**Kick-off: small six-axis robot arm with an air gripper**

A firm that rents robot cells to schools and small packers wants its own arm. Hirers jog arms into tables, snag loose cables and send them back by van. We plan 2,500 arms a year.

**Work**
- Payload 3 kg at the tool flange, gripper included. Reach 580 mm from shoulder axis to wrist centre.
- Speeds: 250°/s on axes 1 to 3, 320°/s on 4 and 5, 420°/s on 6.
- The waist turns at least 300° in all, the tool at least two full turns.
- Repeats within 0.05 mm.
- The gripper lifts 250 g cups by their 54 mm bore, on 5 bar air. Its make may change between orders.
- Use is up to 16 hours a day in dry rooms, IP30.

**Fit**
- Two people lift it: 28 kg at most.
- The standing base stays within 220 × 320 mm, without plugs. Four M10 bolts on a 150 mm square hold it to the cell's table.
- Tool face to ISO 9409-1-31.5-4-M5.
- At least eight user wires and three air lines run inside as far as the elbow.
- The existing cabinet supplies 200 V servo power and 24 V.

**Hard use**
- The arm holds its pose when power fails, and keeps its position through six months in store.
- Axes 1 to 3 need mechanical stops that hold an arm jogged past its range. They should also catch a loaded arm at full speed.
- The depot changes any wear part within two hours, with hand tools.

**Money and means**
- Factory cost €6,500 without the cabinet.
- We are a light-metal machine works. We have no furnace to heat-treat aluminium, and tooling must pay back within two years.

The designer's answer:

**What the shoulder has to hold**

The worst pose is the arm stretched level. The tool flange then lies 580 + 72 = 652 mm from the shoulder, so the payload asks 3 × 9.81 × 0.652 = 19 Nm. I estimate the moving links at 12.6 kg with their centre 0.29 m out: 12.6 × 9.81 × 0.29 = 36 Nm. That makes 55 Nm at rest, to be confirmed on weighed parts.

The elbow carries 3 × 9.81 × 0.382 = 11 Nm of payload and about 10 Nm of links. With the tool bent square to the forearm, the payload loads roll or pitch with up to 3 × 9.81 × 0.072 = 2.1 Nm. The waist carries no weight about its axis, but must turn about 2.8 kg m² when stretched.

**580 mm in two links**

The lower arm is 270 mm long. The wrist centre lies 302 mm ahead of the elbow and 70 mm above it, so reach is 270 + √(302² + 70²) = 580 mm. The 70 mm gives the cables, which enter along the elbow axis, room to turn up and then forward.

**Gears without play**

Planetary gears cost less, but one arcminute of play moves the tool by 652 × 0.00029 = 0.19 mm, almost four times the allowance. All six axes therefore get strain wave gears with crossed roller output bearings. Catalogue component sets in sizes 14 to 25 spare us special teeth.

Each axis is rated below what its motor can give, and no higher than its gear allows:

- Waist: 400 W, 100:1. After 0.5 Nm of seal drag it gives (1.27 − 0.5) × 100 × 0.75 = 58 Nm; rated 48. The 143 Nm peak brings the stretched arm to 250°/s in about 0.1 s.
- Shoulder: 400 W, 120:1. 1.27 × 120 × 0.8 = 122 Nm; rated 67, needed 55. At 250°/s the load takes 55 × 4.36 / 0.8 = 300 W.
- Elbow: 200 W, 101:1 as mounted. 0.64 × 101 × 0.75 = 48 Nm; rated 40, needed 21.
- Roll: 150 W, 50:1 behind a 28:36 belt. 13.8 Nm; rated 9.6.
- Pitch: 50 W, 80:1. 0.16 × 80 × 0.75 = 9.6 Nm; rated 5.4.
- Flange: 50 W, 50:1. 0.16 × 50 × 0.8 = 6.4 Nm; rated 3.7.

The fastest motor is the shoulder's: 250 / 6 × 120 = 5,000 rpm, against 6,000. Every motor has a spring-applied brake. The shoulder's holds 1.3 × 120 = 156 Nm.

**A waist that cables can pass through**

A motor directly under the waist gear would save a belt, but block the only protected way for cables. Loops outside would pass every hirer's table. So the gear is hollow, and its motor stands upright 70 mm behind it, driving by a toothed belt. The motor is 114 mm long and fits under the deck, which keeps the standing base to about 180 × 281 mm over its sockets.

**A forked lower arm with its motor in the cross member**

A single cheek would need one casting fewer, but the 97 mm long elbow motor would hang free beside it. With two cheeks 108 mm apart, the motor lies inside the tube that joins them. Placing this 1.1 kg motor 117.5 mm from the shoulder instead of at the elbow saves 1.1 × 9.81 × 0.1525 = 1.6 Nm.

The right cheek holds both gear outputs and the belt. The left cheek is a separate plate on two floating ball bearings, and carries the cables. It settles on its bearings before it is dowelled, so the fork isn't forced.

**Keeping the wrist narrow**

A pitch motor on its own axis would add 87 mm to one side of a wrist that is 119 mm wide over its covers. It lies across the forearm instead, 96 mm back, with a belt. The flange motor stands inside the tilting housing, in line with its gear.

**Castings without a furnace**

Milled from solid, the lower arm would start as a block of about 389 × 132 × 154 mm, or 21 kg of aluminium. Metal and machine time for ten such parts would work against the cost aim. At 2,500 a year gravity dies should pay back, so ten structural parts are cast in A356, most round sand cores. Walls are mainly 4.5 to 8 mm, with 1.5° draft on most drawn faces, and machining is kept to seats, joints, threads and a few clearances. Seats that share an axis are held in line within 0.025 to 0.035 mm.

The metal stays as cast. Screws in it are therefore tightened to only 1.4 Nm (M3), 3.2 Nm (M4) and 6 Nm (M5), and the gear output screws that bear on castings have hardened washers.

The covers are moulded ABS. Motor plates and lids are laser cut, which needs no tool. The roll motor's plate is 6 mm aluminium on three wide spacers, to lead heat into the roll housing.

**Stops that give before the castings do**

On axes 1 to 3 a hardened 10 mm pin stops the link through urethane, about 1.3° past the range. The urethane is cheap, but the waist's ring sits under the swing plate and can't be renewed until the arm is lifted off; its successor must come out with the arm in place. A stretched, loaded arm at full waist speed holds ½ × 2.8 × 4.36² = 27 J. Stopping that in 3 mm means 9 kN on average. Stops of this size, chosen to keep the joints slim, cannot take it, and until they can, only the controller's limits do that work. Axes 1 to 3 need buffers with a longer stroke, sized for arm, rotor and motor thrust together, and on axes 2 and 3 for the arm's weight too; they may widen the joints and take up to 30° of the waist's range, which the brief can spare.

**Cables, air and months in store**

Power and signals run in separate flexible harnesses as far as the elbow. At the waist they twist 165° on 200 mm, or 825°/m, against the 1,000°/m allowed for the screened pairs. At the pitch axis a loop winds on a drum, as a clock spring does. It bends to a radius of about 10 mm, tighter than I would like: the drum must grow unless the cable's maker rates the 2 mm screened pairs for that radius in constant motion.

Ten user wires and four air lines end on the elbow. From there a coiled triple hose, two single hoses and a sensor cable run outside, so that tools can be changed. They can still be snagged. The ejector and vacuum switch must move from the forearm to the elbow, so that only the coil crosses the joints, in a smooth elastic sleeve; whether this follows roll and flange has to be tested. The elbow's top is nearly full, so a place for both and the bends of their hoses have yet to be worked out.

A 5.2 Ah battery backs the encoders. Over six months it allows 5.2 / 4,380 h = 1.2 mA in all.

**Tooling that can change**

The gripper and suction cup are bought. Their adapter is printed in nylon, so it needs no mould when the gripper changes. The fingers are moulded in glass-filled nylon, and a gripper with other jaws would need new ones. They measure about 52 mm across when closed and 56 mm when open, so they enter a 54 mm bore and spread in it.

**Building and mending**

The waist drive goes into the base from above and below. The shoulder drive is joined on the bench and slides in from the right. The lower arm, elbow, arm plate, roll drive, forearm and wrist follow, then the covers. Elbow and pitch belts lie under the right-hand covers. The waist and roll belts have harnesses through them, which must first be unplugged and passed through. The battery has its own lid.

**Check against the brief**

- 3 kg at 580 mm: met, 55 of 67 Nm at the shoulder by estimated link masses.
- Speeds: met by motor speed, at most 5,000 of 6,000 rpm.
- Waist 330° (300° asked), tool 800° (720° asked): met.
- 0.05 mm repeatability: to be tested.
- 250 g cup: met at rest; 2 × 45 N × 0.2 = 18 N of friction against 2.5 N. For motion that leaves (18 − 2.5) / 0.25 = 62 m/s², to be compared with the fastest moves.
- 16-hour duty: to be tested, the wrist cable loop first; the gears' life has to be calculated from a typical day's work.
- IP30: to be tested with a probe.
- Mass: 25.3 of 28 kg with gripper as listed, to be confirmed by weighing the first arm.
- Base size (180 × 281 of 220 × 320 mm), table bolts, tool face, cabinet supply: met. The base's bottom recess leaves only 1.5 mm of metal beside the rear bolt holes; recess and bottom plate must step in there before release.
- Wires and air: met, ten and four.
- Loose cables: missed past the elbow, where the hoses and the sensor cable can be snagged.
- Pose held without power: met, by brakes on all axes; the shoulder's holds 156 Nm against 55.
- Six months in store: to be tested, with the encoders' real current.
- Stops: to be tested for jogging, the shoulder's urethane first; missed for a full-speed run-in.
- Two-hour repairs: to be tested. The gears and the waist's stop ring are the slowest, as the arm must come apart; the waist and roll belts come next.
- €6,500, and tooling paid back in two years: not costed; quotes for parts, dies and moulds must settle both. Gravity dies, moulded covers, catalogue gear sets and flat laser-cut plates serve the factory cost.

One casting risk remains: a small porous spot is likely in the elbow housing's unmachined wall, behind the front stop. That wall backs the stop, so the die gets a chill there, and the first castings are sawn open to check before any housing is fitted.

The model that follows still has the short stops, the loose hoses and the thin metal beside the rear bolt holes. We won't release it until all three are put right and the wrist drum's radius is settled.

design.py (build123d, millimetres) builds the pieces and their assembly, and ends with product, the parts list, where each made piece names the folder of its shop programs. Its other words: bodies: what moves as one, the first standing still; joins: how the copies of a body hold; joints: a tree, each at 0 in the pose drawn; couples: gears, screws, belts and cables; cables: drawn only; order: each copy with the way it comes from, and how far; show: about six seconds of the product at work; stands: false if it is held, hung or bolted down; mounted: what a wall, door or bench holds; yearly: how many are made in a year; spec: the ratings, loads, sizes and flows of such a product; drives: what moves each axis; tools: tool points with their payload; harnesses: wires and cables with their ends, holds and runs, cut to length; tolerances: datums, sizes and fits that matter, by piece. Part 1 of 5:

FILE: design.py
"""Six-axis robot arm, 3 kg at 580 mm, with a pneumatic gripper. It faces -y, with the tool straight down."""
import math
from collections import namedtuple
from functools import cache

from build123d import *


# ---------------------------------------------------------------- kinds of feature
# "way" is the way a face looks. Points on it are (y, z) for X, (x, z) for Y and (x, y) for Z.
Flat = namedtuple("Flat", "way level size at rise inner", defaults=((0, 0), 4, 0))  # size: a diameter, or width, height and corner radius
Seat = namedtuple("Seat", "way level d depth at inner lead", defaults=((0, 0), None, 0.5))  # inner: the opening in its floor; None if it has no floor
Stub = namedtuple("Stub", "way level d length clear lead", defaults=(0.5,))  # clear: the diameter that is cut free round it
Holes = namedtuple("Holes", "way level points d depth kind through sink", defaults=("drill", True, None))  # sink: a counterbore's diameter and depth
Mark = namedtuple("Mark", "way level start end")  # a V groove that runs out over an edge; two of them meet when an axis stands at its zero
Gear = namedtuple("Gear", "od flange neck neck_top out length hub spigot cup m holes out_m out_holes")
Motor = namedtuple("Motor", "side corner flange pilot shaft shaft_length stator brake brake_d encoder encoder_d rotor_d holes end_m")
Belt = namedtuple("Belt", "pitch width back pitch_line groove groove_depth tip_r set_screw")
Pulley = namedtuple("Pulley", "belt teeth bore hub hub_d")
Ring = namedtuple("Ring", "bore od width")


def polar(r, angle, at=(0, 0)):
    return at[0] + r * math.cos(math.radians(angle)), at[1] + r * math.sin(math.radians(angle))


def circle_of(d, count, start=0, at=(0, 0)):
    return tuple(polar(d / 2, start + 360 * k / count, at) for k in range(count))


def corners(u, v, at=(0, 0)):
    return tuple((at[0] + a * u, at[1] + b * v) for a, b in ((-1, -1), (1, -1), (1, 1), (-1, 1)))


def both_u(*points):
    return tuple((s * u, v) for u, v in points for s in (-1, 1))


def both_v(*points):
    return tuple((u, s * v) for u, v in points for s in (-1, 1))


def sign(way):
    return -1 if way[0] == "-" else 1


def spot(way, level, at=(0, 0)):
    u, v = at
    return Vector({"X": (level, u, v), "Y": (u, level, v), "Z": (u, v, level)}[way[-1]])


def toward(way):
    return spot(way, sign(way))


def across(way, level):
    """The sketch plane square to an axis."""
    return {"X": Plane.YZ.offset(level), "Y": Plane.XZ.offset(-level), "Z": Plane.XY.offset(level)}[way[-1]]


def facing(way, level, at=(0, 0)):
    """A place on a face, with its z pointing out of that face."""
    return Plane(spot(way, level, at), across(way, 0).x_dir, toward(way)).location


# ---------------------------------------------------------------- axes
SHOULDER_HEIGHT, ARM_LENGTH, ELBOW_OFFSET, FOREARM_LENGTH, WRIST_LENGTH = 290, 270, 70, 302, 72
SHOULDER = Pos(0, 0, SHOULDER_HEIGHT)
ELBOW = SHOULDER * Pos(0, 0, ARM_LENGTH)
WRIST = ELBOW * Pos(0, -FOREARM_LENGTH, ELBOW_OFFSET)
TOOL = WRIST * Pos(0, 0, -WRIST_LENGTH)

# ---------------------------------------------------------------- shop sizes
STOCK, DRAFT, WALL, SHEET, PLAY = 1.5, 1.5, 5, 1.5, 0.03
PITCH = {2.5: 0.45, 3: 0.5, 4: 0.7, 5: 0.8, 6: 1.0, 10: 1.0}
CLEAR = {2.5: 2.9, 3: 3.4, 4: 4.5, 5: 5.5, 6: 6.6}
MOULDED_CLEAR = 3.9  # for M3 in the long covers, whose length scatters with their shrinkage
DOWEL, DOWEL_LENGTH, DOWEL_DEPTH = 4, 10, 5.5
DOWEL_PRESS, DOWEL_SLIP = 3.98, 4.03  # stock reamers, for the piece that keeps the dowels and the one that slides on to them
BEARING_PRESS, SMALL_BEARING_PRESS = 0.02, 0.015
MARK_DEPTH = 0.8

# ---------------------------------------------------------------- drives
# The gears are catalogue component sets (sizes 14 to 25) that their maker houses to this drawing, as it does for robots in this number.
# Axis 5 takes the catalogue's flat hat unit of size 14 as it is, 70 x 17.5; the castings carry the two bearings of its input shaft.
# The motors have the usual 40 and 60 mm frames, and are ordered with short shafts.
GEAR_25 = Gear(110, 10, 93, 29, 85, 37, 13, 80, 63, 4, circle_of(102, 12, 15), 4, circle_of(72, 12, 15))
GEAR_20 = Gear(90, 6, 77, 24, 70, 30, 11, 56, 51, 3, circle_of(84, 12, 15), 4, circle_of(58, 8, 22.5))
GEAR_17 = Gear(80, 6, 67, 22, 60, 28, 10, 48, 43, 3, circle_of(74, 12, 15), 3, circle_of(44, 8, 22.5))
GEAR_14 = Gear(70, 14.5, 53, 14.5, 49, 17.5, 6.5, 0, 35, 3, circle_of(64, 8, 22.5), 3, circle_of(43, 8))
HAT_BRIM, PITCH_SHAFT, PITCH_END_PLAY = 2.4, 10, 0.2
TOOL_CIRCLE = 31.5  # ISO 9409-1-31.5-4-M5
RING_CIRCLE = 55
GEAR_RING = Gear(64, 16, 48, 16, 42, 17, 7.5, 38, 35, 3, circle_of(RING_CIRCLE, 4, 30) + circle_of(RING_CIRCLE, 4, 60), 3,
                 tuple(polar(TOOL_CIRCLE / 2, a + b) for a in (90, 180, 270) for b in (-14, 14)))
SPIGOT, PILOT, SHAFT_FLAT = 3, 2.5, 0.5
MOTOR_200 = Motor(60, 6, 8, 50, 11, 24, 42, 27, 54, 20, 30, 30, circle_of(70, 4, 45), 4)
MOTOR_400 = MOTOR_200._replace(shaft=14, shaft_length=20, stator=59, end_m=5)
MOTOR_50 = Motor(40, 5, 5, 30, 8, 16, 35, 29, 38, 18, 38, 18, circle_of(46, 2, 45), 3)
MOTOR_150 = MOTOR_50._replace(stator=61)
BELT_5M, BELT_3M = Belt(5, 9, 1.7, 0.57, 3.2, 2.2, 0.45, (4, 5)), Belt(3, 6, 1.2, 0.38, 1.9, 1.3, 0.25, (3, 3))  # HTD 5M and 3M
WAIST_SHAFT, WAIST_BORE, ROLL_SHAFT, ROLL_BORE = 38, 29, 25, 19
WAIST_MOTOR_PULLEY, WAIST_GEAR_PULLEY = Pulley(BELT_5M, 32, MOTOR_400.shaft, 7, 32), Pulley(BELT_5M, 32, WAIST_SHAFT, 7, 50)
ELBOW_PULLEY = Pulley(BELT_5M, 24, MOTOR_200.shaft, 6, 26)
ROLL_MOTOR_PULLEY, ROLL_GEAR_PULLEY = Pulley(BELT_3M, 28, MOTOR_150.shaft, 6, 18), Pulley(BELT_3M, 36, ROLL_SHAFT, 6, 34)
PITCH_PULLEY = Pulley(BELT_3M, 20, MOTOR_50.shaft, 1, 18)
PULLEY_FLANGE = 0.8
WAIST_CENTRES, ELBOW_CENTRES, ROLL_CENTRES, PITCH_CENTRES = 70, 152.5, 38.8, 96
MOTOR_PLATE, ROLL_PLATE, TENSION, WASHER = 5, 6, 2, 0.8
BEARING_6819, BEARING_6810, BEARING_6805 = Ring(95, 120, 13), Ring(50, 65, 7), Ring(25, 37, 7)
BEARING_F688, F688_FLANGE, JOURNAL_PRESS = Ring(8, 16, 5), Ring(14, 18, 1.1), 0.005
WAVE_WASHER, WAVE_WASHER_FREE = 2, 4
TIE_PITCH, TIE_DROP, TIE_FINGER, TIE_SPREAD, TIE_WIDTH, TIE_HEAD, TIE_SHEET, TIE_BEND_R = 60, 9, 14, 22, 8, (12, 3, 1), 2, 2
# The stops of axes 1 to 3 are hardened pins that meet solid urethane 1.3 degrees past the range.
# They hold an axis that is jogged or pushed past its range; at working speed the controller's limits stop it, and after a crash the urethane is renewed.
# The pins of axes 1 and 2 sit three diameters deep, so that the urethane gives before their seats do.
STOP_PIN, STOP_PIN_LENGTH, ELBOW_PIN_LENGTH, STOP_PIN_PRESS = 10, 40, 30, 9.98
STOP_RING = Ring(9.6, 22, 10)
STOP_PAD, STOP_PAD_HEIGHT, STOP_PAD_FLOOR, STOP_PAD_SCREW = (20, 16, 2), 8, 3, -4

# ---------------------------------------------------------------- base; origin on the floor
FOOT, FOOT_HEIGHT, DRUM_D, DRUM_TOP = 180, 17, 172, 168
BOX_WIDTH, BOX_BACK, BOX_TOP, ANCHOR_FLUTE = 144, 170, 152, 24
DECK_UNDER, DECK_TOP, LEDGE = 143, 151, 13
WAIST_STOP_R, WAIST_LUG_ANGLE, WAIST_LUG_SPAN = 96, 244, 14
HATCH, HATCH_AT = (112, 156, 24), (0, 28)
BACK_WINDOW, BACK_AT = (116, 110, 8), (0, 73)
BATTERY_WINDOW, BATTERY_AT = (78, 40, 5), (0, 134)
BASE_SOLE = Flat("-Z", 0, (230, 310, 25), (0, 40))
BASE_RECESS = Flat("-Z", 4.5, (135, 181, 30), HATCH_AT, 5, 100)
BASE_BACK = Flat("+Y", BOX_BACK, (160, 170), BACK_AT, 0.4)
BASE_RIM = Flat("+Z", DRUM_TOP, 190, inner=150)
BASE_DECK = Flat("+Z", DECK_TOP, 120, inner=72)
BASE_STOP_PAD = Flat("+Z", 156.5, STOP_RING.od + 2, polar(WAIST_STOP_R, WAIST_LUG_ANGLE - 180), 13)
BASE_LID_PAD = Flat("+Z", BOX_TOP + 1, (116, 64, 10), BATTERY_AT)
BASE_PILOT = Seat("+Z", DECK_TOP, GEAR_25.spigot, 9)
BASE_GEAR_HOLES = Holes("+Z", DECK_TOP, GEAR_25.holes, 4, 8, "tap")
BASE_ANCHOR_HOLES = Holes("+Z", FOOT_HEIGHT, corners(75, 75), 12, FOOT_HEIGHT, sink=(22, 3))
BASE_PIN_HOLES = Holes("-Z", 0, both_u((80, 0)), 6, 8, "ream", False)
BASE_STOP_HOLE = Holes("+Z", BASE_STOP_PAD.level, (BASE_STOP_PAD.at,), STOP_PIN_PRESS, STOP_PIN_LENGTH - STOP_RING.width, "ream")
BASE_LID_HOLES = Holes("+Z", BASE_LID_PAD.level, corners(43, 18, BATTERY_AT), 3, 8, "tap")
BASE_MOTOR_SEAT = 125
BASE_MOTOR_HOLES = Holes("-Z", BASE_MOTOR_SEAT - STOCK, corners(39, 11, (0, WAIST_CENTRES - 11)), 5, 12 + STOCK, "tap", False, (18, STOCK))
BASE_HATCH_HOLES = Holes("-Z", BASE_RECESS.level, both_u((61, -25), (61, 30), (61, 85)), 4, LEDGE - BASE_RECESS.level, "tap")
BASE_BACK_HOLES = Holes("+Y", BOX_BACK, both_u((63, 22), (63, 73), (63, 124)), 4, 8, "tap")
BASE_TIE_HOLES = Holes("-Z", 0, both_u((32, 124)), 4, LEDGE, "tap")
BASE_MARK = Mark("+Z", DRUM_TOP, (DRUM_D / 2 - 8, 0), (DRUM_D / 2 + 2, 0))

# ---------------------------------------------------------------- swing plate and swing housing; origin on axis 2
COLLAR_D, COLLAR_UNDER, COLLAR_SEAM, LUG_HEIGHT = 204, -120, -106, 10
WAIST_FACE = DECK_TOP + GEAR_25.length - SHOULDER_HEIGHT
DOME_TOP, DOME_FALL, RIDGE_HEIGHT, RIDGE_TOP, RIDGE_FOOT = -79, 20, 8, 21, 35
NECK_WIDTH, NECK_DEPTH, NECK_CORNER, BARREL_D, BARREL_END = 82, 122, 12, 128, 53
ARM_INSIDE = 54
STUB_ROOT = ARM_INSIDE + 1
MOTOR_FLANGE, MOTOR_FLANGE_D = 12, GEAR_25.od - 0.3
SHOULDER_SEAT = 49
SHOULDER_STOP_R, SHOULDER_PIN_ANGLE, SHOULDER_PAD_ANGLE = 74, -59, 64
PLATE_BORE = 34  # wider than the sleeve, so that the harnesses touch only its rounded mouth
PLATE_TOP = Flat("+Z", COLLAR_SEAM, 216, inner=160)
PLATE_HUB = Flat("+Z", WAIST_FACE + 8, 96, inner=26)
PLATE_PILOT = Seat("-Z", WAIST_FACE - 5, GEAR_25.out, 5, inner=30)
SLEEVE_SEAT, SLEEVE_FLANGE, SLEEVE_LIP, SLEEVE_GAP = 2, 1.85, 4, 1  # the flange never holds the gear's joint open
PLATE_SLEEVE_SEAT = Seat("-Z", WAIST_FACE, WAIST_SHAFT + 2 * SLEEVE_LIP, SLEEVE_SEAT, inner=30)
PLATE_GEAR_HOLES = Holes("+Z", PLATE_HUB.level, GEAR_25.out_holes, CLEAR[4], 8)
PLATE_FRONT_HOLES = Holes("-Z", COLLAR_UNDER, both_u((21, -93)), CLEAR[5], 14, sink=(10, 2.5))
PLATE_REAR_HOLES = Holes("+Z", COLLAR_SEAM, both_u((14, 92)), 5, 14, "tap")
PLATE_DOWELS = Holes("+Z", COLLAR_SEAM, ((0, -94), (0, 93)), DOWEL_PRESS, COLLAR_SEAM - COLLAR_UNDER, "ream")
PLATE_MARK = Mark("-Z", COLLAR_UNDER, BASE_MARK.start, (COLLAR_D / 2 + 4, 0))
SWING_SOLE = Flat("-Z", COLLAR_SEAM, 216, inner=160)
SWING_RIGHT = Flat("+X", BARREL_END, 140, inner=100)
SWING_SEAT = Seat("+X", BARREL_END, GEAR_25.od, BARREL_END - SHOULDER_SEAT + MOTOR_FLANGE, inner=88)
SWING_END = Flat("-X", -STUB_ROOT - BEARING_6819.width, 110, inner=56)
SWING_STUB = Stub("-X", SWING_END.level, BEARING_6819.bore + BEARING_PRESS, BEARING_6819.width, 132)
SWING_LEFT = Stub("-X", -STUB_ROOT, BEARING_6819.bore + 6, STUB_ROOT - BARREL_END, 136, 0)
SWING_MARK = Mark("-X", -BARREL_END, (6 - BARREL_D / 2, 0), (-2 - BARREL_D / 2, 0))
SWING_GEAR_HOLES = Holes("+X", SHOULDER_SEAT - MOTOR_FLANGE, GEAR_25.holes, 4, 10, "tap")
SWING_FRONT_HOLES = Holes("-Z", COLLAR_SEAM, PLATE_FRONT_HOLES.points, 5, 9.5, "tap", False)
SWING_REAR_HOLES = Holes("+Z", COLLAR_SEAM + 24, PLATE_REAR_HOLES.points, CLEAR[5], 24, sink=(10, 14))
SWING_DOWELS = Holes("-Z", COLLAR_SEAM, PLATE_DOWELS.points, DOWEL_SLIP, DOWEL_DEPTH, "ream", False)
SWING_STOP_HOLES = Holes("-X", -44.5, both_u(polar(SHOULDER_STOP_R, SHOULDER_PIN_ANGLE)), STOP_PIN_PRESS, STOP_PIN_LENGTH - STOP_PAD_HEIGHT, "ream")
SWING_TIE_HOLES = Holes("-X", SWING_END.level, both_u((TIE_PITCH / 2, -20.5)), 3, 8, "tap", False)

# ---------------------------------------------------------------- lower arm and its plate; origin on axis 2
ARM_ROOT_R, ARM_TIP_R, ARM_SEAM, ARM_LEAN, ARM_FLOOR = 66, 53, 96, 3, 61
ARM_WAIST, ARM_WAIST_R = 105, 350  # the cheeks narrow early, to pass the collar while the stops give
ARM_COVER_HEIGHT, ARM_COVER_WALL = 10.5, 2.5
CROSS_AT, CROSS_D, CROSS_BORE, CROSS_FLANGE, CROSS_FLANGE_WIDTH = (0, ARM_LENGTH - ELBOW_CENTRES), 74, 65, 92, 8
SHOULDER_FACE = SHOULDER_SEAT + GEAR_25.length
ELBOW_SEAT = 28
ELBOW_FACE = ELBOW_SEAT + GEAR_20.length
ARM_COVER_POINTS = both_u((40, -40), (45.5, 170), (31, 302))
ARM_COVER_FACE = Flat("+Z", 0, (150, 420, 25), (0, 128))
ARM_COVER_HOLES = Holes("+Z", 0, ARM_COVER_POINTS, 3, 7, "tap", False)  # on the leaning seam
ARM_ROOT_RING = Flat("-X", ARM_INSIDE, 130, inner=90)
ARM_TIP_RING = Flat("-X", ARM_INSIDE, 108, (0, ARM_LENGTH), inner=60)
ARM_CROSS_END = Flat("-X", -ARM_INSIDE, 120, CROSS_AT, inner=56)
ARM_ROOT_PILOT = Seat("-X", SHOULDER_FACE - 6, GEAR_25.out, 6, inner=24)
ARM_TIP_PILOT = Seat("-X", ARM_INSIDE, GEAR_20.out, ELBOW_FACE - ARM_INSIDE, (0, ARM_LENGTH), 24)
ARM_ROOT_PAD = Flat("+X", SHOULDER_FACE + 7, 90, inner=24)
ARM_TIP_PAD = Flat("+X", ELBOW_FACE + 8, 72, (0, ARM_LENGTH), inner=24)
ARM_MOTOR_PAD = Flat("+X", ARM_FLOOR + 1, (94, 80, 6), CROSS_AT)
ARM_ROOT_HOLES = Holes("+X", ARM_ROOT_PAD.level, GEAR_25.out_holes, CLEAR[4], 7)
ARM_TIP_HOLES = Holes("+X", ARM_TIP_PAD.level, tuple((u, v + ARM_LENGTH) for u, v in GEAR_20.out_holes), CLEAR[4], 8)
ARM_MOTOR_HOLES = Holes("+X", ARM_MOTOR_PAD.level, corners(38, 16, CROSS_AT), 4, 9, "tap", False)
ARM_CROSS_HOLES = Holes("-X", -ARM_INSIDE, circle_of(82, 6, 30, CROSS_AT), 4, CROSS_FLANGE_WIDTH, "tap")
ARM_DOWELS = Holes("-X", -ARM_INSIDE, circle_of(82, 2, 0, CROSS_AT), DOWEL_PRESS, CROSS_FLANGE_WIDTH, "ream")
SIDE_FACE = Flat("+X", -ARM_INSIDE, (180, 440, 25), (0, 128))
SIDE_ROOT_SEAT = Seat("+X", -ARM_INSIDE, BEARING_6819.od, 1 + BEARING_6819.width + WAVE_WASHER, inner=95)
SIDE_TIP_SEAT = Seat("+X", -ARM_INSIDE, BEARING_6810.od, 1 + BEARING_6810.width + WAVE_WASHER, (0, ARM_LENGTH), 54)
SIDE_PAD = Flat("-X", -ARM_FLOOR - 1, 93, CROSS_AT, inner=50)
SIDE_CROSS_HOLES = Holes("+X", -ARM_INSIDE, ARM_CROSS_HOLES.points, CLEAR[4], 8)
SIDE_DOWELS = Holes("+X", -ARM_INSIDE, ARM_DOWELS.points, DOWEL_SLIP, 8, "ream")
SIDE_BOSS, ELBOW_STOP_R, ELBOW_STOP_ANGLE = 67, 64, 250
STOP_PAD_AT = polar(SHOULDER_STOP_R, SHOULDER_PAD_ANGLE)
SIDE_PAD_HOLES = Holes("+X", -ARM_INSIDE, both_u(polar(STOP_PAD_SCREW, SHOULDER_PAD_ANGLE - 90, STOP_PAD_AT)), 4, ARM_FLOOR - ARM_INSIDE, "tap")
SIDE_STOP_HOLE = Holes("+X", -ARM_INSIDE, (polar(ELBOW_STOP_R, ELBOW_STOP_ANGLE, (0, ARM_LENGTH)),), STOP_PIN_PRESS, ELBOW_PIN_LENGTH - STOP_RING.width, "ream")
SIDE_TIE_HOLES = Holes("-X", SIDE_PAD.level, both_u(polar(40, 62, CROSS_AT)), 4, 8, "tap")
SIDE_ROOT_MARK = Mark("+X", -ARM_INSIDE, (8 - ARM_ROOT_R, 0), (-2 - ARM_ROOT_R, 0))
SIDE_TIP_MARK = Mark("+X", -ARM_INSIDE, (0, ARM_LENGTH + ARM_TIP_R - 6), (0, ARM_LENGTH + ARM_TIP_R + 2))

# ---------------------------------------------------------------- elbow housing and roll housing; origin on axis 3
ELBOW_WIDTH, ELBOW_UNDER, ELBOW_TOP, ELBOW_CORNER, ELBOW_BARREL_D, ELBOW_WALL = 100, 6, 114, 8, 104, 4.5
ELBOW_FRONT, ELBOW_BACK, ELBOW_COVER_DEPTH = -112, 75, 15
ELBOW_MIDDLE = (0, (ELBOW_UNDER + ELBOW_TOP) / 2)
ROLL_AT, ROLL_SEAT, NOSE_D, NOSE_END, ROLL_MOTOR_ANGLE, SPACER = (0, ELBOW_OFFSET), -121, 90, -144, 247.5, 15
ELBOW_LUGS = corners(41.5, 44.5, ELBOW_MIDDLE)
USER_AT, SOCKET_SMALL, SOCKET_LARGE = (32, -86), (19, 26, 10), (36, 44, 17.5)  # shell, flange, half the hole pitch
ELBOW_RIGHT = Flat("+X", 52, 112, inner=76)
ELBOW_FLOOR = Seat("+X", ELBOW_RIGHT.level, GEAR_20.od + 1, ELBOW_RIGHT.level - ELBOW_SEAT, inner=50)
ELBOW_PILOT = Seat("+X", ELBOW_SEAT, GEAR_20.spigot, 7.5)
ELBOW_END = Flat("-X", -STUB_ROOT - BEARING_6810.width, 70, inner=30)
ELBOW_STUB = Stub("-X", ELBOW_END.level, BEARING_6810.bore + BEARING_PRESS, BEARING_6810.width, 92)
ELBOW_FRONT_FACE = Flat("-Y", ELBOW_FRONT, (150, 150, 25), ELBOW_MIDDLE)
ELBOW_BACK_FACE = Flat("+Y", ELBOW_BACK, (150, 150, 25), ELBOW_MIDDLE)
ELBOW_PAD = Flat("+Z", ELBOW_TOP + 1, (120, 110, 10), (0, -58))
ELBOW_GEAR_HOLES = Holes("+X", ELBOW_SEAT, GEAR_20.holes, 3, 7, "tap")
ELBOW_FRONT_HOLES = Holes("-Y", ELBOW_FRONT, ELBOW_LUGS, 4, 9.5, "tap", False)
ELBOW_DOWELS = Holes("-Y", ELBOW_FRONT, ((-42, 94), (42, 28)), DOWEL_PRESS, DOWEL_LENGTH / 2, "ream", False)
ELBOW_BACK_HOLES = Holes("+Y", ELBOW_BACK, ELBOW_LUGS, 3, 7, "tap", False)
ELBOW_TIE_FACE, ELBOW_TIE_LEVELS = 62, (39, 82)
ELBOW_TIE_PADS = [Flat("+Y", ELBOW_TIE_FACE, (TIE_PITCH + 18, 14, 5), (0, z)) for z in ELBOW_TIE_LEVELS]
ELBOW_TIE_HOLES = Holes("+Y", ELBOW_TIE_FACE, both_u(*((TIE_PITCH / 2, z) for z in ELBOW_TIE_LEVELS)), 3, 7, "tap")
ELBOW_SOCKET_HOLE = Holes("+Z", ELBOW_PAD.level, (USER_AT,), SOCKET_SMALL[0] + 0.5, 8)
ELBOW_SOCKET_HOLES = Holes("+Z", ELBOW_PAD.level, corners(SOCKET_SMALL[2], SOCKET_SMALL[2], USER_AT), 3, 8, "tap")
ELBOW_AIR_HOLES = Holes("+Z", ELBOW_PAD.level, ((10, -58), (10, -40), (-10, -58), (-10, -40)), 10, 7, "tap")
VACUUM_HOLES, FILTER_AT = ((-9, 6), (9, -6)), (-18, -23)  # along and across a vacuum unit, from its middle
ELBOW_FILTER_HOLES = Holes("+Z", ELBOW_PAD.level, tuple((FILTER_AT[0] + u, FILTER_AT[1] + v) for u, v in VACUUM_HOLES), 3, 7, "tap")
ELBOW_MOUNT_HOLES = Holes("+Z", ELBOW_PAD.level, ((-14, -96), (38, -22)), 4, 7, "tap")
ELBOW_STOP_FACE, ELBOW_STOP_LUG = 12.5, 52.5
ELBOW_STOPS = [Flat("-X", STOP_RING.width + 1 - ARM_INSIDE, (28, 24, 5), p, 11) for p in both_u((ELBOW_STOP_R + 1.5, ELBOW_STOP_FACE - 12))]
ELBOW_MARK = Mark("-X", -ELBOW_WIDTH / 2, (0, ARM_TIP_R - 3), (0, ARM_TIP_R + 9))
NOSE_BACK = Flat("+Y", ELBOW_FRONT, (150, 150, 25), ELBOW_MIDDLE)
NOSE_FRONT = Flat("-Y", NOSE_END, 104, ROLL_AT, inner=64)
NOSE_FLOOR = Seat("-Y", NOSE_END, GEAR_17.od + 1, ROLL_SEAT - NOSE_END, ROLL_AT, 40)
NOSE_PILOT = Seat("-Y", ROLL_SEAT, GEAR_17.spigot, 9.5, ROLL_AT)
NOSE_GEAR_HOLES = Holes("+Y", ELBOW_FRONT, tuple((u, v + ELBOW_OFFSET) for u, v in GEAR_17.holes), 3, 9, "tap")
NOSE_MOTOR_HOLES = Holes("+Y", ELBOW_FRONT, tuple(polar(35, a, ROLL_AT) for a in (0, 180, 300)), 4, 9, "tap")
NOSE_HOLES = Holes("-Y", ROLL_SEAT, ELBOW_LUGS, CLEAR[4], 9, sink=(8, 1))
NOSE_DOWELS = Holes("+Y", ELBOW_FRONT, ELBOW_DOWELS.points, DOWEL_SLIP, 9, "ream")
NOSE_MARK = Mark("-Y", NOSE_END, polar(NOSE_D / 2 - 7, 90, ROLL_AT), polar(NOSE_D / 2 + 2, 90, ROLL_AT))

# ---------------------------------------------------------------- forearm, wrist cheek and tilt housing; origin at the wrist centre
CHEEK_R, CHEEK_INSIDE, CHEEK_SEAM, WRIST_COVER_HEIGHT, COVER_WALL = 38, 31, 49, 10.5, 2
FORK_INSIDE = 33  # behind its hubs the fork clears the flange gear
FORE_ROOT, FORE_SHOULDER, FORE_FRONT, FORE_HEIGHT, FORE_ROOT_D = FOREARM_LENGTH + NOSE_END - 1, 126, 69, 82, 88
ROLL_FACE = FOREARM_LENGTH + ROLL_SEAT - GEAR_17.length
PITCH_SEAT, FORE_WEB, FORE_HUB_D = 26, 4, 84
PITCH_FACE = PITCH_SEAT + GEAR_14.length
PITCH_MOTOR_AT = (PITCH_CENTRES, 0)
WRIST_COVER_FRONT, WRIST_COVER_REAR, WRIST_COVER_FLOOR = ((-22, 22),), both_v((52, 27.5)), 3.5
WRIST_COVER_POINTS = WRIST_COVER_FRONT + WRIST_COVER_REAR
FORE_ROOT_FACE = Flat("+Y", FORE_ROOT, 104)
FORE_PILOT = Seat("+Y", FORE_ROOT, GEAR_17.out, FORE_ROOT - ROLL_FACE, inner=0)
FORE_SLEEVE_SEAT = Seat("+Y", ROLL_FACE, ROLL_SHAFT + 2 * SLEEVE_LIP, SLEEVE_SEAT, inner=0)
GROMMET_D, GROMMET_LENGTH, GROMMET_SQUEEZE = 15, 4, 0.6
FORE_CABLE_HOLE = Holes("+Y", ROLL_FACE - SLEEVE_SEAT, ((0, 0),), GROMMET_D, GROMMET_LENGTH)
FORE_ROOT_HOLES = Holes("+Y", ROLL_FACE, GEAR_17.out_holes, CLEAR[3], 6)
FORE_RIGHT = Flat("+X", CHEEK_SEAM, (250, 130, 25), (60, 0))
FORE_GEAR_PAD = Flat("+X", PITCH_FACE + FORE_WEB, 52, rise=3)
FORE_BELT_WAY = Flat("+X", FORE_GEAR_PAD.level, (36, 26, 5), (32, 0), 3)
FORE_MOTOR_PAD = Flat("+X", 40, (56, 56, 5), (92, 0), 9)
FORE_SPLIT = Flat("-X", -FORK_INSIDE, (80, 120, 10), (FORE_SHOULDER - 40, 0), 22)
FORE_LEFT = Flat("-X", -CHEEK_SEAM, (70, 120, 10), (FORE_SHOULDER + 15, 0))
FORE_GEAR_PILOT = Seat("-X", PITCH_FACE - 2, GEAR_14.out, 2, inner=0)
FORE_GEAR_ROOM = Flat("-X", FORE_GEAR_PILOT.level, GEAR_14.od + 1.4, rise=FORE_GEAR_PILOT.level - CHEEK_INSIDE + 0.5, inner=30)
FORE_HEAD_TRACK = Flat("-X", FORE_GEAR_ROOM.level + 2.8, FORE_GEAR_ROOM.size, rise=2.8, inner=57)  # the heads of the gear's screws run round in it
FORE_SHAFT_SEAT = Seat("-X", PITCH_FACE, BEARING_F688.od, FORE_WEB + 0.5, lead=0.2)
FORE_GEAR_HOLES = Holes("+X", FORE_GEAR_PAD.level, GEAR_14.out_holes, CLEAR[3], FORE_WEB)
FORE_MOTOR_HOLES = Holes("+X", FORE_MOTOR_PAD.level, both_v((71.5, 23.5)), 3, 6, "tap", False)
FORE_COVER_HOLES = Holes("+X", CHEEK_SEAM, WRIST_COVER_POINTS, 3, 7, "tap", False)
FORE_CHEEK_HOLES = Holes("-X", -FORK_INSIDE, both_v((75, 24), (115, 23)), 3, 7, "tap", False)
FORE_DOWELS = Holes("-X", -FORK_INSIDE, ((84, -34), (108, 34)), DOWEL_PRESS, DOWEL_LENGTH / 2, "ream", False)
FORE_MARK = Mark("+Y", FORE_ROOT, (0, FORE_ROOT_D / 2 - 6), (0, FORE_ROOT_D / 2 + 2))
FORE_WINDOW = 52
FORE_PLATE_HOLES = Holes("-Y", FORE_FRONT, both_v((-12, 29)), 3, 5, "tap")
CHEEK_IN = Flat("+X", -CHEEK_INSIDE, (220, 130, 25), (44, 0))
CHEEK_HUB = Stub("+X", -CHEEK_INSIDE, 2 * CHEEK_R + 1, FORK_INSIDE - CHEEK_INSIDE, 280, 0)
CHEEK_OUT = Flat("-X", -CHEEK_SEAM, (220, 130, 25), (44, 0))
CHEEK_SEAT = Seat("+X", -CHEEK_INSIDE, BEARING_6805.od, BEARING_6805.width + WAVE_WASHER, inner=26)
CHEEK_HOLES = Holes("-X", -38, FORE_CHEEK_HOLES.points, CLEAR[3], 5, sink=(6, 1))
CHEEK_DOWELS = Holes("+X", -FORK_INSIDE, FORE_DOWELS.points, DOWEL_SLIP, DOWEL_DEPTH, "ream", False)
CHEEK_COVER_HOLES = Holes("-X", -CHEEK_SEAM, tuple((y, -z) for y, z in WRIST_COVER_POINTS), 3, 8, "tap", False)  # the same cover, turned over
CHEEK_TIE_HOLE = Holes("+X", -FORK_INSIDE, ((58, -8),), 4, 5, "tap")
TILT_R, TILT_SIDE, TILT_SEAM, TILT_NECK_D, TILT_NECK_END = 37.5, 30, 13, 61, -43
TILT_COVER_TOP, TILT_COVER_DEPTH, TILT_POST, TILT_BOSS_R, TILT_WALL_IN = 57.5, 73, 34, 35.5, 20.5
TILT_PAD, TILT_PAD_AT, TILT_PAD_FACE = (36, 15), (0, -22), 35
TILT_SCREW, TILT_POST_D, TILT_POST_SIDE = (22.5, 29), 8, 32.6
TILT_RIGHT = Flat("+X", TILT_SIDE, 110)
TILT_GEAR_SEAT = Seat("+X", TILT_SIDE, GEAR_14.od, TILT_SIDE - PITCH_SEAT, inner=0)
TILT_BOSS_FACE = Flat("+X", PITCH_SEAT, (90, 30, 5), (0, TILT_SEAM + 15))
TILT_SHAFT_SEAT = Seat("+X", PITCH_SEAT, BEARING_F688.od, 4.2, inner=0, lead=0.2)
TILT_END = Flat("-X", -CHEEK_INSIDE - BEARING_6805.width, 40)
TILT_STUB = Stub("-X", TILT_END.level, BEARING_6805.bore + SMALL_BEARING_PRESS, BEARING_6805.width, 67)
TILT_LEFT = Stub("-X", -CHEEK_INSIDE, 28, CHEEK_INSIDE - TILT_SIDE, 110, 0)
TILT_SOLE = Flat("-Z", TILT_NECK_END, 76, inner=20)
TILT_PILOT = Seat("-Z", TILT_NECK_END, GEAR_RING.spigot, SPIGOT + 0.5, inner=22)
TILT_MOTOR_PILOT = Seat("-Z", TILT_NECK_END + TILT_PILOT.depth, MOTOR_50.pilot, 8, lead=0.3)
TILT_FLOOR = Flat("+Z", -34, (2 * TILT_WALL_IN, 43, 6), rise=34 + TILT_BOSS_R, inner=20)  # milled from top to floor, for the motor and the heads of its screws
TILT_RIM = Flat("+Z", TILT_SEAM, (48, 90, 5), (-8, 0), 3)
TILT_POST_SIDES = [Flat("+Z", TILT_SEAM, (30, 12, 5), p, TILT_POST + 2 - TILT_SEAM) for p in both_v((TILT_SCREW[0], TILT_POST_SIDE + 6))]  # the cover passes them by 0.8
TILT_POST_TOPS = [Flat("+Z", TILT_POST, TILT_POST_D + 5, p, 3) for p in both_v(TILT_SCREW)]
TILT_CABLE_HOLE = Holes("-X", TILT_END.level, ((0, 0),), GROMMET_D, 13)
DRUM_TURN, DRUM_SCREW_R, DRUM_SCREW_ANGLES = -20, 10, (40, 170)  # unevenly spaced, so that the drum goes on one way only
TILT_DRUM_HOLES = Holes("-X", TILT_END.level, tuple(polar(DRUM_SCREW_R, DRUM_TURN + a) for a in DRUM_SCREW_ANGLES), 2.5, 6.8, "tap", False)
TILT_PITCH_HOLES = Holes("+X", PITCH_SEAT, GEAR_14.holes, 3, 8, "tap", False)
TILT_RING_HOLES = Holes("-Z", TILT_NECK_END, GEAR_RING.holes, 3, 6.8, "tap", False)
TILT_MOTOR_HOLES = Holes("-Z", TILT_NECK_END, MOTOR_50.holes, 4, 9, "tap")
TILT_LOW_HOLES = Holes("+Z", TILT_SEAM, both_v((-TILT_SCREW[0], TILT_SCREW[1])), 3, 7, "tap", False)
TILT_HIGH_HOLES = Holes("+Z", TILT_POST, both_v(TILT_SCREW), 3, 7, "tap", False)
TILT_MARK = Mark("-Z", TILT_NECK_END, (0, TILT_NECK_D / 2 - 3), (0, TILT_NECK_D / 2 + 2))

# ---------------------------------------------------------------- where the drives lie
# A gear's z runs from its seat to its output, a motor's from its flange along its shaft.
ROLL_MOTOR_AT = polar(ROLL_CENTRES, ROLL_MOTOR_ANGLE, ROLL_AT)
WAIST_GEAR = facing("+Z", DECK_TOP)
SHOULDER_GEAR = SHOULDER * facing("+X", SHOULDER_SEAT)
ELBOW_GEAR = ELBOW * facing("+X", ELBOW_SEAT)
ROLL_GEAR = ELBOW * facing("-Y", ROLL_SEAT, ROLL_AT)
PITCH_GEAR = WRIST * facing("+X", PITCH_SEAT)
FLANGE_GEAR = WRIST * facing("-Z", TILT_NECK_END)
WAIST_MOTOR = facing("+Z", BASE_MOTOR_SEAT - MOTOR_PLATE, (0, WAIST_CENTRES))
SHOULDER_MOTOR = SHOULDER_GEAR * Pos(0, 0, -MOTOR_FLANGE) * Rot(0, 0, -90)
ELBOW_MOTOR = SHOULDER * facing("+X", ARM_MOTOR_PAD.level, CROSS_AT)
ROLL_MOTOR = ELBOW * facing("-Y", ELBOW_FRONT + SPACER + ROLL_PLATE, ROLL_MOTOR_AT)
PITCH_MOTOR = WRIST * facing("+X", FORE_MOTOR_PAD.level, PITCH_MOTOR_AT)
FLANGE_MOTOR = WRIST * facing("-Z", TILT_FLOOR.level) * Rot(0, 0, 90)
FLIP = Rot(180, 0, 0)  # the two pulleys of a belt have their flanges on opposite sides
WAIST_PULLEYS = WAIST_MOTOR * Pos(0, 0, 3), WAIST_GEAR * Pos(0, 0, -4) * FLIP
ELBOW_PULLEYS = ELBOW_MOTOR * Pos(0, 0, 3), ELBOW_GEAR * Pos(0, 0, 59) * FLIP
ROLL_PULLEYS = ROLL_MOTOR * Pos(0, 0, 6), ROLL_GEAR * Pos(0, 0, -5) * FLIP
PITCH_INPUT, PITCH_SHAFT_END = PITCH_GEAR * Rot(0, 0, 22.5), 29.5
PITCH_PULLEYS = PITCH_MOTOR * Pos(0, 0, 7), PITCH_INPUT * Pos(0, 0, PITCH_SHAFT_END + 0.5) * FLIP
PITCH_SHOULDERS = F688_FLANGE.width, GEAR_14.length - PITCH_END_PLAY - F688_FLANGE.width
INPUT_BEARINGS = PITCH_GEAR * Pos(0, 0, PITCH_SHOULDERS[0]) * FLIP, PITCH_GEAR * Pos(0, 0, PITCH_SHOULDERS[1])  # their flanges face each other
SLEEVE_PAST = 30
O_RING, MOTOR_O_RING, O_RING_CORD, O_RING_DEPTH, O_RING_GROOVE = 85, 53, 1.5, 1.15, 2.2
FLANGE_O_RING, FLANGE_O_RING_GAP = (21, 4.5), TILT_FLOOR.level - PILOT - TILT_NECK_END - SPIGOT  # lies in the motor's pilot bore, squeezed 22% between motor and gear

# ---------------------------------------------------------------- plates, board, battery and sockets
PANEL, PANEL_THICKNESS = (138, 132, 8), 3
BACK_PANEL = facing("+Y", BOX_BACK, BACK_AT)  # its y points down
POWER_AT, SIGNAL_AT, BASE_USER_AT, EARTH_AT = (-30, 22), (12, 12), (42, 12), (-48, -6)
BASE_AIR_POINTS = tuple((2 + 16 * k, 42) for k in range(4))
EARTH_STUD, EARTH_LUG, LOCK_WASHER = (4, 12), 0.8, 0.5
EARTH = BACK_PANEL * Pos(*EARTH_AT) * FLIP
SOCKET_FLANGE, SOCKET_FRONT, SOCKET_BACK = 3, 16, 12
UNION_D, UNION_OUT, UNION_IN, UNION_NUT, HOSE = 10, 10, 16, 4, 4
BOARD, BOARD_THICKNESS, BOARD_AT, BOARD_POINTS, STANDOFF = (100, 42, 2), 1.6, (0, -32), corners(45, 16), 10
BOARD_SOCKETS = {**{f"J{k + 1}": (13 * k - 32.5, -16) for k in range(6)}, "J7": (-45, 3), "J8": (45, 6)}
ENCODER_PINS, LINK_PINS = ("+5V", "GND", "VBAT", "GND", "SD{}_A", "SD{}_B"), ("+24V", "GND", "LINK_A", "LINK_B")
BOARD_PLACE = BACK_PANEL * Pos(*BOARD_AT, PANEL_THICKNESS - STANDOFF) * FLIP
BATTERY, STRAP_WIDTH, STRAP_HOLE, STRAP_END, BEND_R = (52, 29, 15), 16, 33.3, 38.1, 1
BATTERY_PAD, BATTERY_PAD_FREE, BATTERY_PAD_FITTED = (40, 15), 3, 2
STRAP_DEPTH = BATTERY[2] + BATTERY_PAD_FITTED
LID, LID_SIZE = facing("+Z", BASE_LID_PAD.level, BATTERY_AT), (96, 52, 4)
FOREARM_PLATE = (58, 68, 8)
TIE_MOUNT, TIE_MOUNT_FLOOR, TIE_MOUNT_BRIDGE = (15, 10, 7.5), 3, 1.2
TIE_BRACKETS = [SHOULDER * facing("-X", SWING_END.level, (0, SWING_TIE_HOLES.points[0][1])),
                *(ELBOW * facing("+Y", ELBOW_TIE_FACE, (0, z)) for z in ELBOW_TIE_LEVELS)]
TIE_MOUNTS = [*(facing("+Z", LEDGE, p) * Rot(0, 0, 90) for p in BASE_TIE_HOLES.points), *(SHOULDER * facing("-X", SIDE_PAD.level, p) for p in SIDE_TIE_HOLES.points),
              WRIST * facing("-X", CHEEK_HOLES.level, CHEEK_TIE_HOLE.points[0]) * Rot(0, 0, 90),
              *(ELBOW * facing("+Z", ELBOW_PAD.level, p) * Rot(0, 0, a) for p, a in zip(ELBOW_MOUNT_HOLES.points, (0, -90)))]
STOP_RINGS = [facing("+Z", BASE_STOP_PAD.level, BASE_STOP_PAD.at), SHOULDER * facing("+X", -ARM_INSIDE, SIDE_STOP_HOLE.points[0])]
STOP_PADS = [SHOULDER * facing("+X", -ARM_INSIDE, p) * Rot(0, 0, a) for p, a in zip(both_u(STOP_PAD_AT), (270 - SHOULDER_PAD_ANGLE, SHOULDER_PAD_ANGLE - 90))]
FOREARM_GROMMET = WRIST * facing("-Y", FORE_CABLE_HOLE.level)
DRUM, DRUM_SPIGOT, SPOUT, SPOUT_AT, SPOUT_HEIGHT, CHANNEL = Ring(12.6, 18, 16), 6, (19, 8.4, 2), (2.5, -11), 7.5, (4.6, 5.5)
SPOUT_TIE, THROAT, THROAT_AT, THROAT_WALL = 9.5, (12, 11, 1.2), (0.5, SPOUT_AT[1] + 2.8), 1.5
DRUM_EAR, DRUM_EAR_D, FLUTE_MOUTH, FLUTE_LEAN = 2, 4.9, 9.3, 2
SHUT_OFF = 3  # draft where the mould's halves close on each other
CABLE_DRUM = WRIST * facing("+X", TILT_END.level - DRUM.width) * Rot(0, 0, DRUM_TURN)
USER_SOCKET = ELBOW * facing("+Z", ELBOW_PAD.level, USER_AT)

# ---------------------------------------------------------------- tool flange and gripper; origin in the middle of the tool face
FLANGE_D, FLANGE_THICKNESS, FLANGE_RECESS, FLANGE_RECESS_DEPTH, FLANGE_HUB = 40, WRIST_LENGTH + TILT_NECK_END - GEAR_RING.length, 20, 6, 16  # ISO 9409-1
FLANGE_SEAT = Seat("-Z", 0, FLANGE_RECESS, FLANGE_RECESS_DEPTH, inner=0)
FLANGE_TOOL_HOLES = Holes("-Z", 0, circle_of(TOOL_CIRCLE, 4, 45), 5, FLANGE_THICKNESS, "tap")
FLANGE_PIN_HOLE = Holes("-Z", 0, circle_of(TOOL_CIRCLE, 1), 5, 7, "ream", False)
FLANGE_GEAR_HOLES = Holes("-Z", 0, GEAR_RING.out_holes, CLEAR[3], FLANGE_THICKNESS, sink=(6, 6))
FLANGE_MARK = Mark("-Z", 0, (0, FLANGE_D / 2 - 1), (0, FLANGE_D / 2 + 2))
CUP_D, CUP_TOP, CUP_UNDER, NECK_UNDER, BRACKET_SIDE, EYE_AT, EYE_R, EYE_FRONT, EYE_BACK = 47, 8, -13, -29, 18, (22.5, -25), 8.5, -14, -6
GRIPPER, GRIPPER_TOP, GUIDE, JAW_GAP, JAW_STROKE, JAW = (23.6, 30.6, 42.5), -35, (22, 38, 7.5), 21, 3, (8, 5, 17)
GUIDE_UNDER = GRIPPER_TOP - GRIPPER[2] - GUIDE[2]
GRIPPER_PORTS, FITTING_LEAN, FITTING_STAND, FITTING_LENGTH, FITTING_THREAD = ((-6.5, -55), (6.5, -44)), -15, 8.5, 16, 3.5
GRIPPER_SCREWS = ((0, -66), (0, -48))
FINGER_SCREWS, FINGER_OUTSIDE, FINGER_WIDTH, FINGER_END, WING_SPAN, WING_TOP, WING_END = ((0, -91), (0, -98)), 24, 19, -111, 37, -107, -121
FITTINGS = [TOOL * facing("-Y", -GRIPPER[1] / 2, p) * Rot(0, 0, FITTING_LEAN) for p in GRIPPER_PORTS]
HOLDER, HOLDER_FLATS, HOLDER_LENGTH, HOLDER_PORT, SUCTION_D = TOOL * facing("+Y", -EYE_FRONT, EYE_AT), 12, 19, 13.5, 20
HOLDER_ELBOW = HOLDER * facing("-Y", -HOLDER_FLATS / 2, (0, HOLDER_PORT)) * Rot(0, 0, 205)
COIL_D, TRIPLE_HOSE, TIE_BAR, TIE_STRAP, TIE_LOCK = 27, 8.6, (7, 2), (2.5, 1), (4, 4.5, 0.5)  # a tie goes round a bar of this section
HOSE_EYE_AT = (-13, -27)
VACUUM_SECTION, VACUUM_LENGTH, VACUUM_POINTS = (8, 18, 1), 34, ((22, 21), (22, -23))
# A steel plate on the left wrist cover's rear screws carries ejector and switch, and takes the pull of the hoses
HOSE_SHEET, HOSE_SPACER, HOSE_LEAN, COIL_BAR_AT = TIE_BAR[1], Ring(3.2, 6, 8), 55, (68, -10)
HOSE_BARS = COIL_BAR_AT, polar(48, HOSE_LEAN, COIL_BAR_AT)
HOSE_FACE = -CHEEK_SEAM - WRIST_COVER_FLOOR - HOSE_SPACER.width - HOSE_SHEET
VACUUM_SCREWS = tuple((y + u, z + v) for y, z in VACUUM_POINTS for u, v in VACUUM_HOLES)
VACUUM_SWITCH, EJECTOR = (WRIST * facing("-Y", y, (HOSE_FACE - VACUUM_SECTION[0] / 2, z)) for y, z in VACUUM_POINTS)
CABLE_MOUNT, CABLE_MOUNT_SIZE = WRIST * facing("+Z", FORE_HEIGHT / 2, (-26, FORE_SHOULDER - 7)), (12.5, 12.5, 4)
COIL_BAR, BLUE_BAR = (WRIST * facing("-X", HOSE_FACE, p) * Rot(0, 0, 270 - HOSE_LEAN) for p in HOSE_BARS)
COIL_TIE, ELBOW_TIE = COIL_BAR * facing("-Y", 0, (0, COIL_D / 2)), TIE_MOUNTS[5] * facing("-Y", 0, (0, TIE_MOUNT[2] + TRIPLE_HOSE / 2))  # z runs with the hose
HAND_TIE = TOOL * facing("+X", HOSE_EYE_AT[0], (HOSE_EYE_AT[1], CUP_UNDER - TRIPLE_HOSE / 2)) * Rot(0, 0, 180)
ELBOW_MOUNTS = [ELBOW * facing(way, sign(way) * (ELBOW_WALL - ELBOW_WIDTH / 2), at) * Rot(0, 0, 90) for way, at in (("-X", (-20, 62)), ("+X", (20, 88)))]
VACUUM_FILTER = ELBOW * facing("+X", FILTER_AT[0], (FILTER_AT[1], ELBOW_PAD.level + VACUUM_SECTION[0] / 2)) * Rot(0, 0, 90)
STEM_ELBOW = ELBOW * facing("+Z", ELBOW_PAD.level + UNION_OUT, ELBOW_AIR_HOLES.points[0]) * Rot(0, 0, -25)


# ---------------------------------------------------------------- features
def outline(size, *points):
    """Circles of a diameter, or rounded rectangles of width, height and corner radius."""
    with BuildSketch() as sketch:
        with Locations(*(points or [(0, 0)])):
            if not isinstance(size, tuple):
                Circle(size / 2)
            elif len(size) == 3:
                RectangleRounded(*size)
            else:
                Rectangle(*size)
    return sketch.sketch


def link_outline(r0, r1, length):
    """Two circles, one above the other, and their tangents."""
    lean = math.degrees(math.asin((r0 - r1) / length))
    (u0, v0), (u1, v1) = polar(r0, lean), polar(r1, lean, (0, length))
    with BuildSketch() as sketch:
        with BuildLine():
            ThreePointArc((-u0, v0), (0, -r0), (u0, v0))
            Line((u0, v0), (u1, v1))
            ThreePointArc((u1, v1), (0, length + r1), (-u1, v1))
            Line((-u1, v1), (-u0, v0))
        make_face()
    return sketch.sketch


def groove(start, end, width):
    with BuildSketch() as sketch:
        SlotCenterPoint((Vector(start) + Vector(end)) / 2, end, width)
    return sketch.sketch


def pad(axis, sketch, start, end, draft=0, mode=Mode.ADD):
    """Extrudes a sketch along an axis from one level to another; with draft it narrows on the way."""
    plane = across(axis, start)
    prism = extrude([f if f.normal_at().Z > 0 else f.mirror(Plane.XY) for f in sketch.faces()], abs(end - start), (0, 0, 1), taper=draft, mode=Mode.PRIVATE)
    add(plane * (prism if plane.z_dir.dot(spot(axis, end - start)) > 0 else prism.mirror(Plane.XY)), mode=mode)


def pocket(axis, sketch, start, end, draft=0):
    pad(axis, sketch, start, end, draft, Mode.SUBTRACT)

def turned(profile):
    """A solid of revolution about z from (radius, z) corners."""
    with BuildPart() as part:
        with BuildSketch(Plane.XZ):
            Polygon(*dict.fromkeys(profile), align=None)
        revolve(axis=Axis.Z)
    return part.part


def drill_size(holes):
    return {"tap": holes.d - PITCH.get(holes.d, 0), "ream": round(holes.d - 0.2, 1)}.get(holes.kind, holes.d)


def full_depth(holes):
    """How deep a hole has its full size: a through hole runs out past the wall."""
    return holes.depth + holes.through * (2 * PITCH[holes.d] if holes.kind == "tap" else 0.5)


def drill_depth(holes):
    return full_depth(holes) + {"tap": 1.5 * PITCH.get(holes.d, 0) + 0.1, "ream": 0.7}.get(holes.kind, 0)


def hole_shape(holes):
    r, core, full, deep = holes.d / 2, drill_size(holes) / 2, full_depth(holes), drill_depth(holes)
    mouth = [(r + 0.3, 0), (r, -0.3)] if holes.kind == "ream" else [(r, 0)]
    if holes.sink:
        mouth = [(holes.sink[0] / 2, 0), (holes.sink[0] / 2, -holes.sink[1]), (r, -holes.sink[1])]
    return turned([(0, 0), *mouth, (r, -full), (core, -full), (core, -deep), (0, -deep - core * math.tan(math.radians(20)))])


def machine(*features, on=Location()):
    """Cuts faces, seats, stubs, marks and holes into the part that is being built."""
    for f in features:
        s = sign(f.way)
        if isinstance(f, Flat):
            area = outline(f.size, f.at)
            pocket(f.way, area - outline(f.inner, f.at) if f.inner else area, f.level, f.level + s * f.rise)
        elif isinstance(f, Seat):
            r = f.d / 2
            add(facing(f.way, f.level, f.at) * turned([(0, 0), (r + f.lead, 0), (r, -f.lead), (r, -f.depth), (0, -f.depth)]), mode=Mode.SUBTRACT)
        elif isinstance(f, Stub):
            r = f.d / 2
            add(facing(f.way, f.level) * turned([(r - f.lead, 0), (f.clear / 2, 0), (f.clear / 2, -f.length), (r, -f.length), (r, -f.lead)]), mode=Mode.SUBTRACT)
        elif isinstance(f, Mark):
            pocket(f.way, groove(f.start, f.end, 2 * MARK_DEPTH + 1), f.level + s * 0.5, f.level - s * (MARK_DEPTH - 0.05), 45)
        else:
            shape = hole_shape(f)
            add([on * facing(f.way, f.level, p) * shape for p in f.points], mode=Mode.SUBTRACT)


# ---------------------------------------------------------------- castings: the skin less the room, then the machined faces
@cache
def base_skin():
    with BuildPart() as foot:
        extrude(Plane.YZ * outline((FOOT + 4, 2 * FOOT_HEIGHT)), FOOT / 2, both=True, taper=DRAFT)
        fillet([e for e in foot.edges().filter_by(Axis.Z) if abs(e.center().X) > 1], 13)
    with BuildPart() as box:
        extrude(Plane.YZ * outline((BOX_BACK, 2 * BOX_TOP), (BOX_BACK / 2 + 10, 0)), BOX_WIDTH / 2, both=True, taper=DRAFT)
        fillet([e for e in box.edges().filter_by(Axis.Y) if abs(e.center().X) > 1], 10)
    with BuildPart() as skin:
        pad("Z", outline(DRUM_D), -STOCK, DRUM_TOP + STOCK)
        add([foot.part, box.part])
        pocket("Z", outline(ANCHOR_FLUTE, *BASE_ANCHOR_HOLES.points[2:]), FOOT_HEIGHT - 1, DRUM_TOP)
        extrude(Plane.YZ * outline((30, 22, 3), (86, BASE_STOP_PAD.level - 9)), 56, taper=DRAFT)  # ledge for the waist stop
        extrude(Plane.YZ * outline((56, 12, 2), (BATTERY_AT[1], BASE_LID_PAD.level - 3.5)), 49, both=True, taper=DRAFT)
        split(bisect_by=Plane.XY.offset(-STOCK))
        split(bisect_by=across("Y", BOX_BACK + BASE_BACK.rise))
    return skin.part


@cache
def base_room():
    inside, back = BOX_WIDTH - 2 * WALL, BOX_BACK - BASE_BACK_HOLES.depth
    with BuildPart() as room:
        pad("Z", outline(DRUM_D - 2 * WALL), LEDGE, DECK_UNDER)
        pad("Z", outline((inside, back, 2), (0, back / 2)), LEDGE, DECK_UNDER)
        pad("Z", outline((inside - 8, 62, 4), (0, back - 32)), DECK_UNDER, BASE_LID_PAD.level - BASE_LID_HOLES.depth)
        pocket("Z", outline(ANCHOR_FLUTE + 2 * WALL, *BASE_ANCHOR_HOLES.points[2:]), LEDGE, DECK_UNDER)
        pocket("Z", outline(15, *BASE_MOTOR_HOLES.points), DECK_UNDER, BASE_MOTOR_HOLES.level, 2)
        pocket("Z", outline(22, BASE_STOP_PAD.at), DECK_UNDER, BASE_STOP_HOLE.level - BASE_STOP_HOLE.depth, 2)
        pad("Z", outline(HATCH, HATCH_AT), -STOCK, LEDGE)
        pad("Z", outline((BASE_RECESS.size[0] - 2 * STOCK, BASE_RECESS.size[1] - 2 * STOCK, 30), HATCH_AT), -STOCK, BASE_RECESS.level - STOCK)
        pad("Y", outline(BACK_WINDOW, BACK_AT), back, BOX_BACK + BASE_BACK.rise)
        pad("Z", outline(BATTERY_WINDOW, BATTERY_AT), DECK_UNDER, DRUM_TOP + STOCK)
        pad("Z", outline(DRUM_D - 2 * WALL), DECK_TOP - 1, DRUM_TOP + STOCK)  # the well round the waist gear
        pocket("Z", outline(GEAR_25.od + 4), DECK_TOP - 1, DECK_TOP + STOCK)
        pad("Z", outline(BASE_PILOT.d - 2 * STOCK), DECK_UNDER, DRUM_TOP)
    return room.part


def make_base():
    with BuildPart() as part:
        add(base_skin())
        add(base_room(), mode=Mode.SUBTRACT)
        machine(BASE_SOLE, BASE_RECESS, BASE_PIN_HOLES, BASE_MOTOR_HOLES, BASE_HATCH_HOLES, BASE_TIE_HOLES)
        machine(BASE_RIM, BASE_DECK, BASE_STOP_PAD, BASE_LID_PAD, BASE_PILOT, BASE_GEAR_HOLES, BASE_ANCHOR_HOLES, BASE_STOP_HOLE, BASE_LID_HOLES, BASE_MARK)
        machine(BASE_BACK, BASE_BACK_HOLES)
    return part.part


@cache
def swing_plate_skin():
    rim, hub, top = COLLAR_D / 2, PLATE_HUB.level + STOCK, COLLAR_SEAM + STOCK
    pilot = PLATE_PILOT.d / 2 - STOCK
    with BuildPart() as skin:
        add(turned([(PLATE_BORE / 2, top), (PLATE_BORE / 2 + 1.5, hub), (45, hub), (56, COLLAR_SEAM + 4), (66, COLLAR_SEAM - 4), (83, COLLAR_SEAM - 4), (85, top), (rim, top),
                    (rim - 0.5, COLLAR_UNDER), (83, COLLAR_UNDER), (80, COLLAR_UNDER + 3), (61, COLLAR_UNDER + 3), (49, PLATE_PILOT.level),
                    (pilot, PLATE_PILOT.level), (pilot - 0.3, top)]))
        with BuildSketch(Plane.XZ.rotated((0, 0, WAIST_LUG_ANGLE - WAIST_LUG_SPAN / 2))):  # stop lug
            Polygon((88, COLLAR_UNDER), (88.5, COLLAR_UNDER - LUG_HEIGHT), (rim - 1.3, COLLAR_UNDER - LUG_HEIGHT), (rim - 1, COLLAR_UNDER), align=None)
        revolve(axis=Axis.Z, revolution_arc=WAIST_LUG_SPAN)
        pad("Z", outline((8, 26, 2), *both_u((rim - 2.5, 0))), top, COLLAR_UNDER + 1, 2)  # pads for the zero marks
    return skin.part


def make_swing_plate():
    with BuildPart() as part:
        add(swing_plate_skin())
        machine(PLATE_TOP, PLATE_HUB, PLATE_GEAR_HOLES, PLATE_REAR_HOLES, PLATE_DOWELS)
        machine(PLATE_PILOT, PLATE_SLEEVE_SEAT, PLATE_FRONT_HOLES, PLATE_MARK)
    return part.part


def dome_section(y):
    """The collar's crown with its fore-and-aft ridge, across the robot at y."""
    reach = COLLAR_D / 2 + 3
    crown = []
    for x in range(-int(reach), int(reach) + 1, 7):
        t = min(max((RIDGE_FOOT - abs(x)) / (RIDGE_FOOT - RIDGE_TOP), 0), 1)
        crown.append((x, DOME_TOP - DOME_FALL * (x * x + y * y) / (COLLAR_D / 2) ** 2 + RIDGE_HEIGHT * t))
    with BuildSketch(across("Y", y)) as sketch:
        with BuildLine():
            add(Edge.make_spline([Vector(p) for p in crown], parameters=list(range(len(crown)))))
            Polyline(crown[0], (-reach, crown[0][1] - 40), (reach, crown[0][1] - 40), crown[-1])
        make_face()
    return sketch.sketch
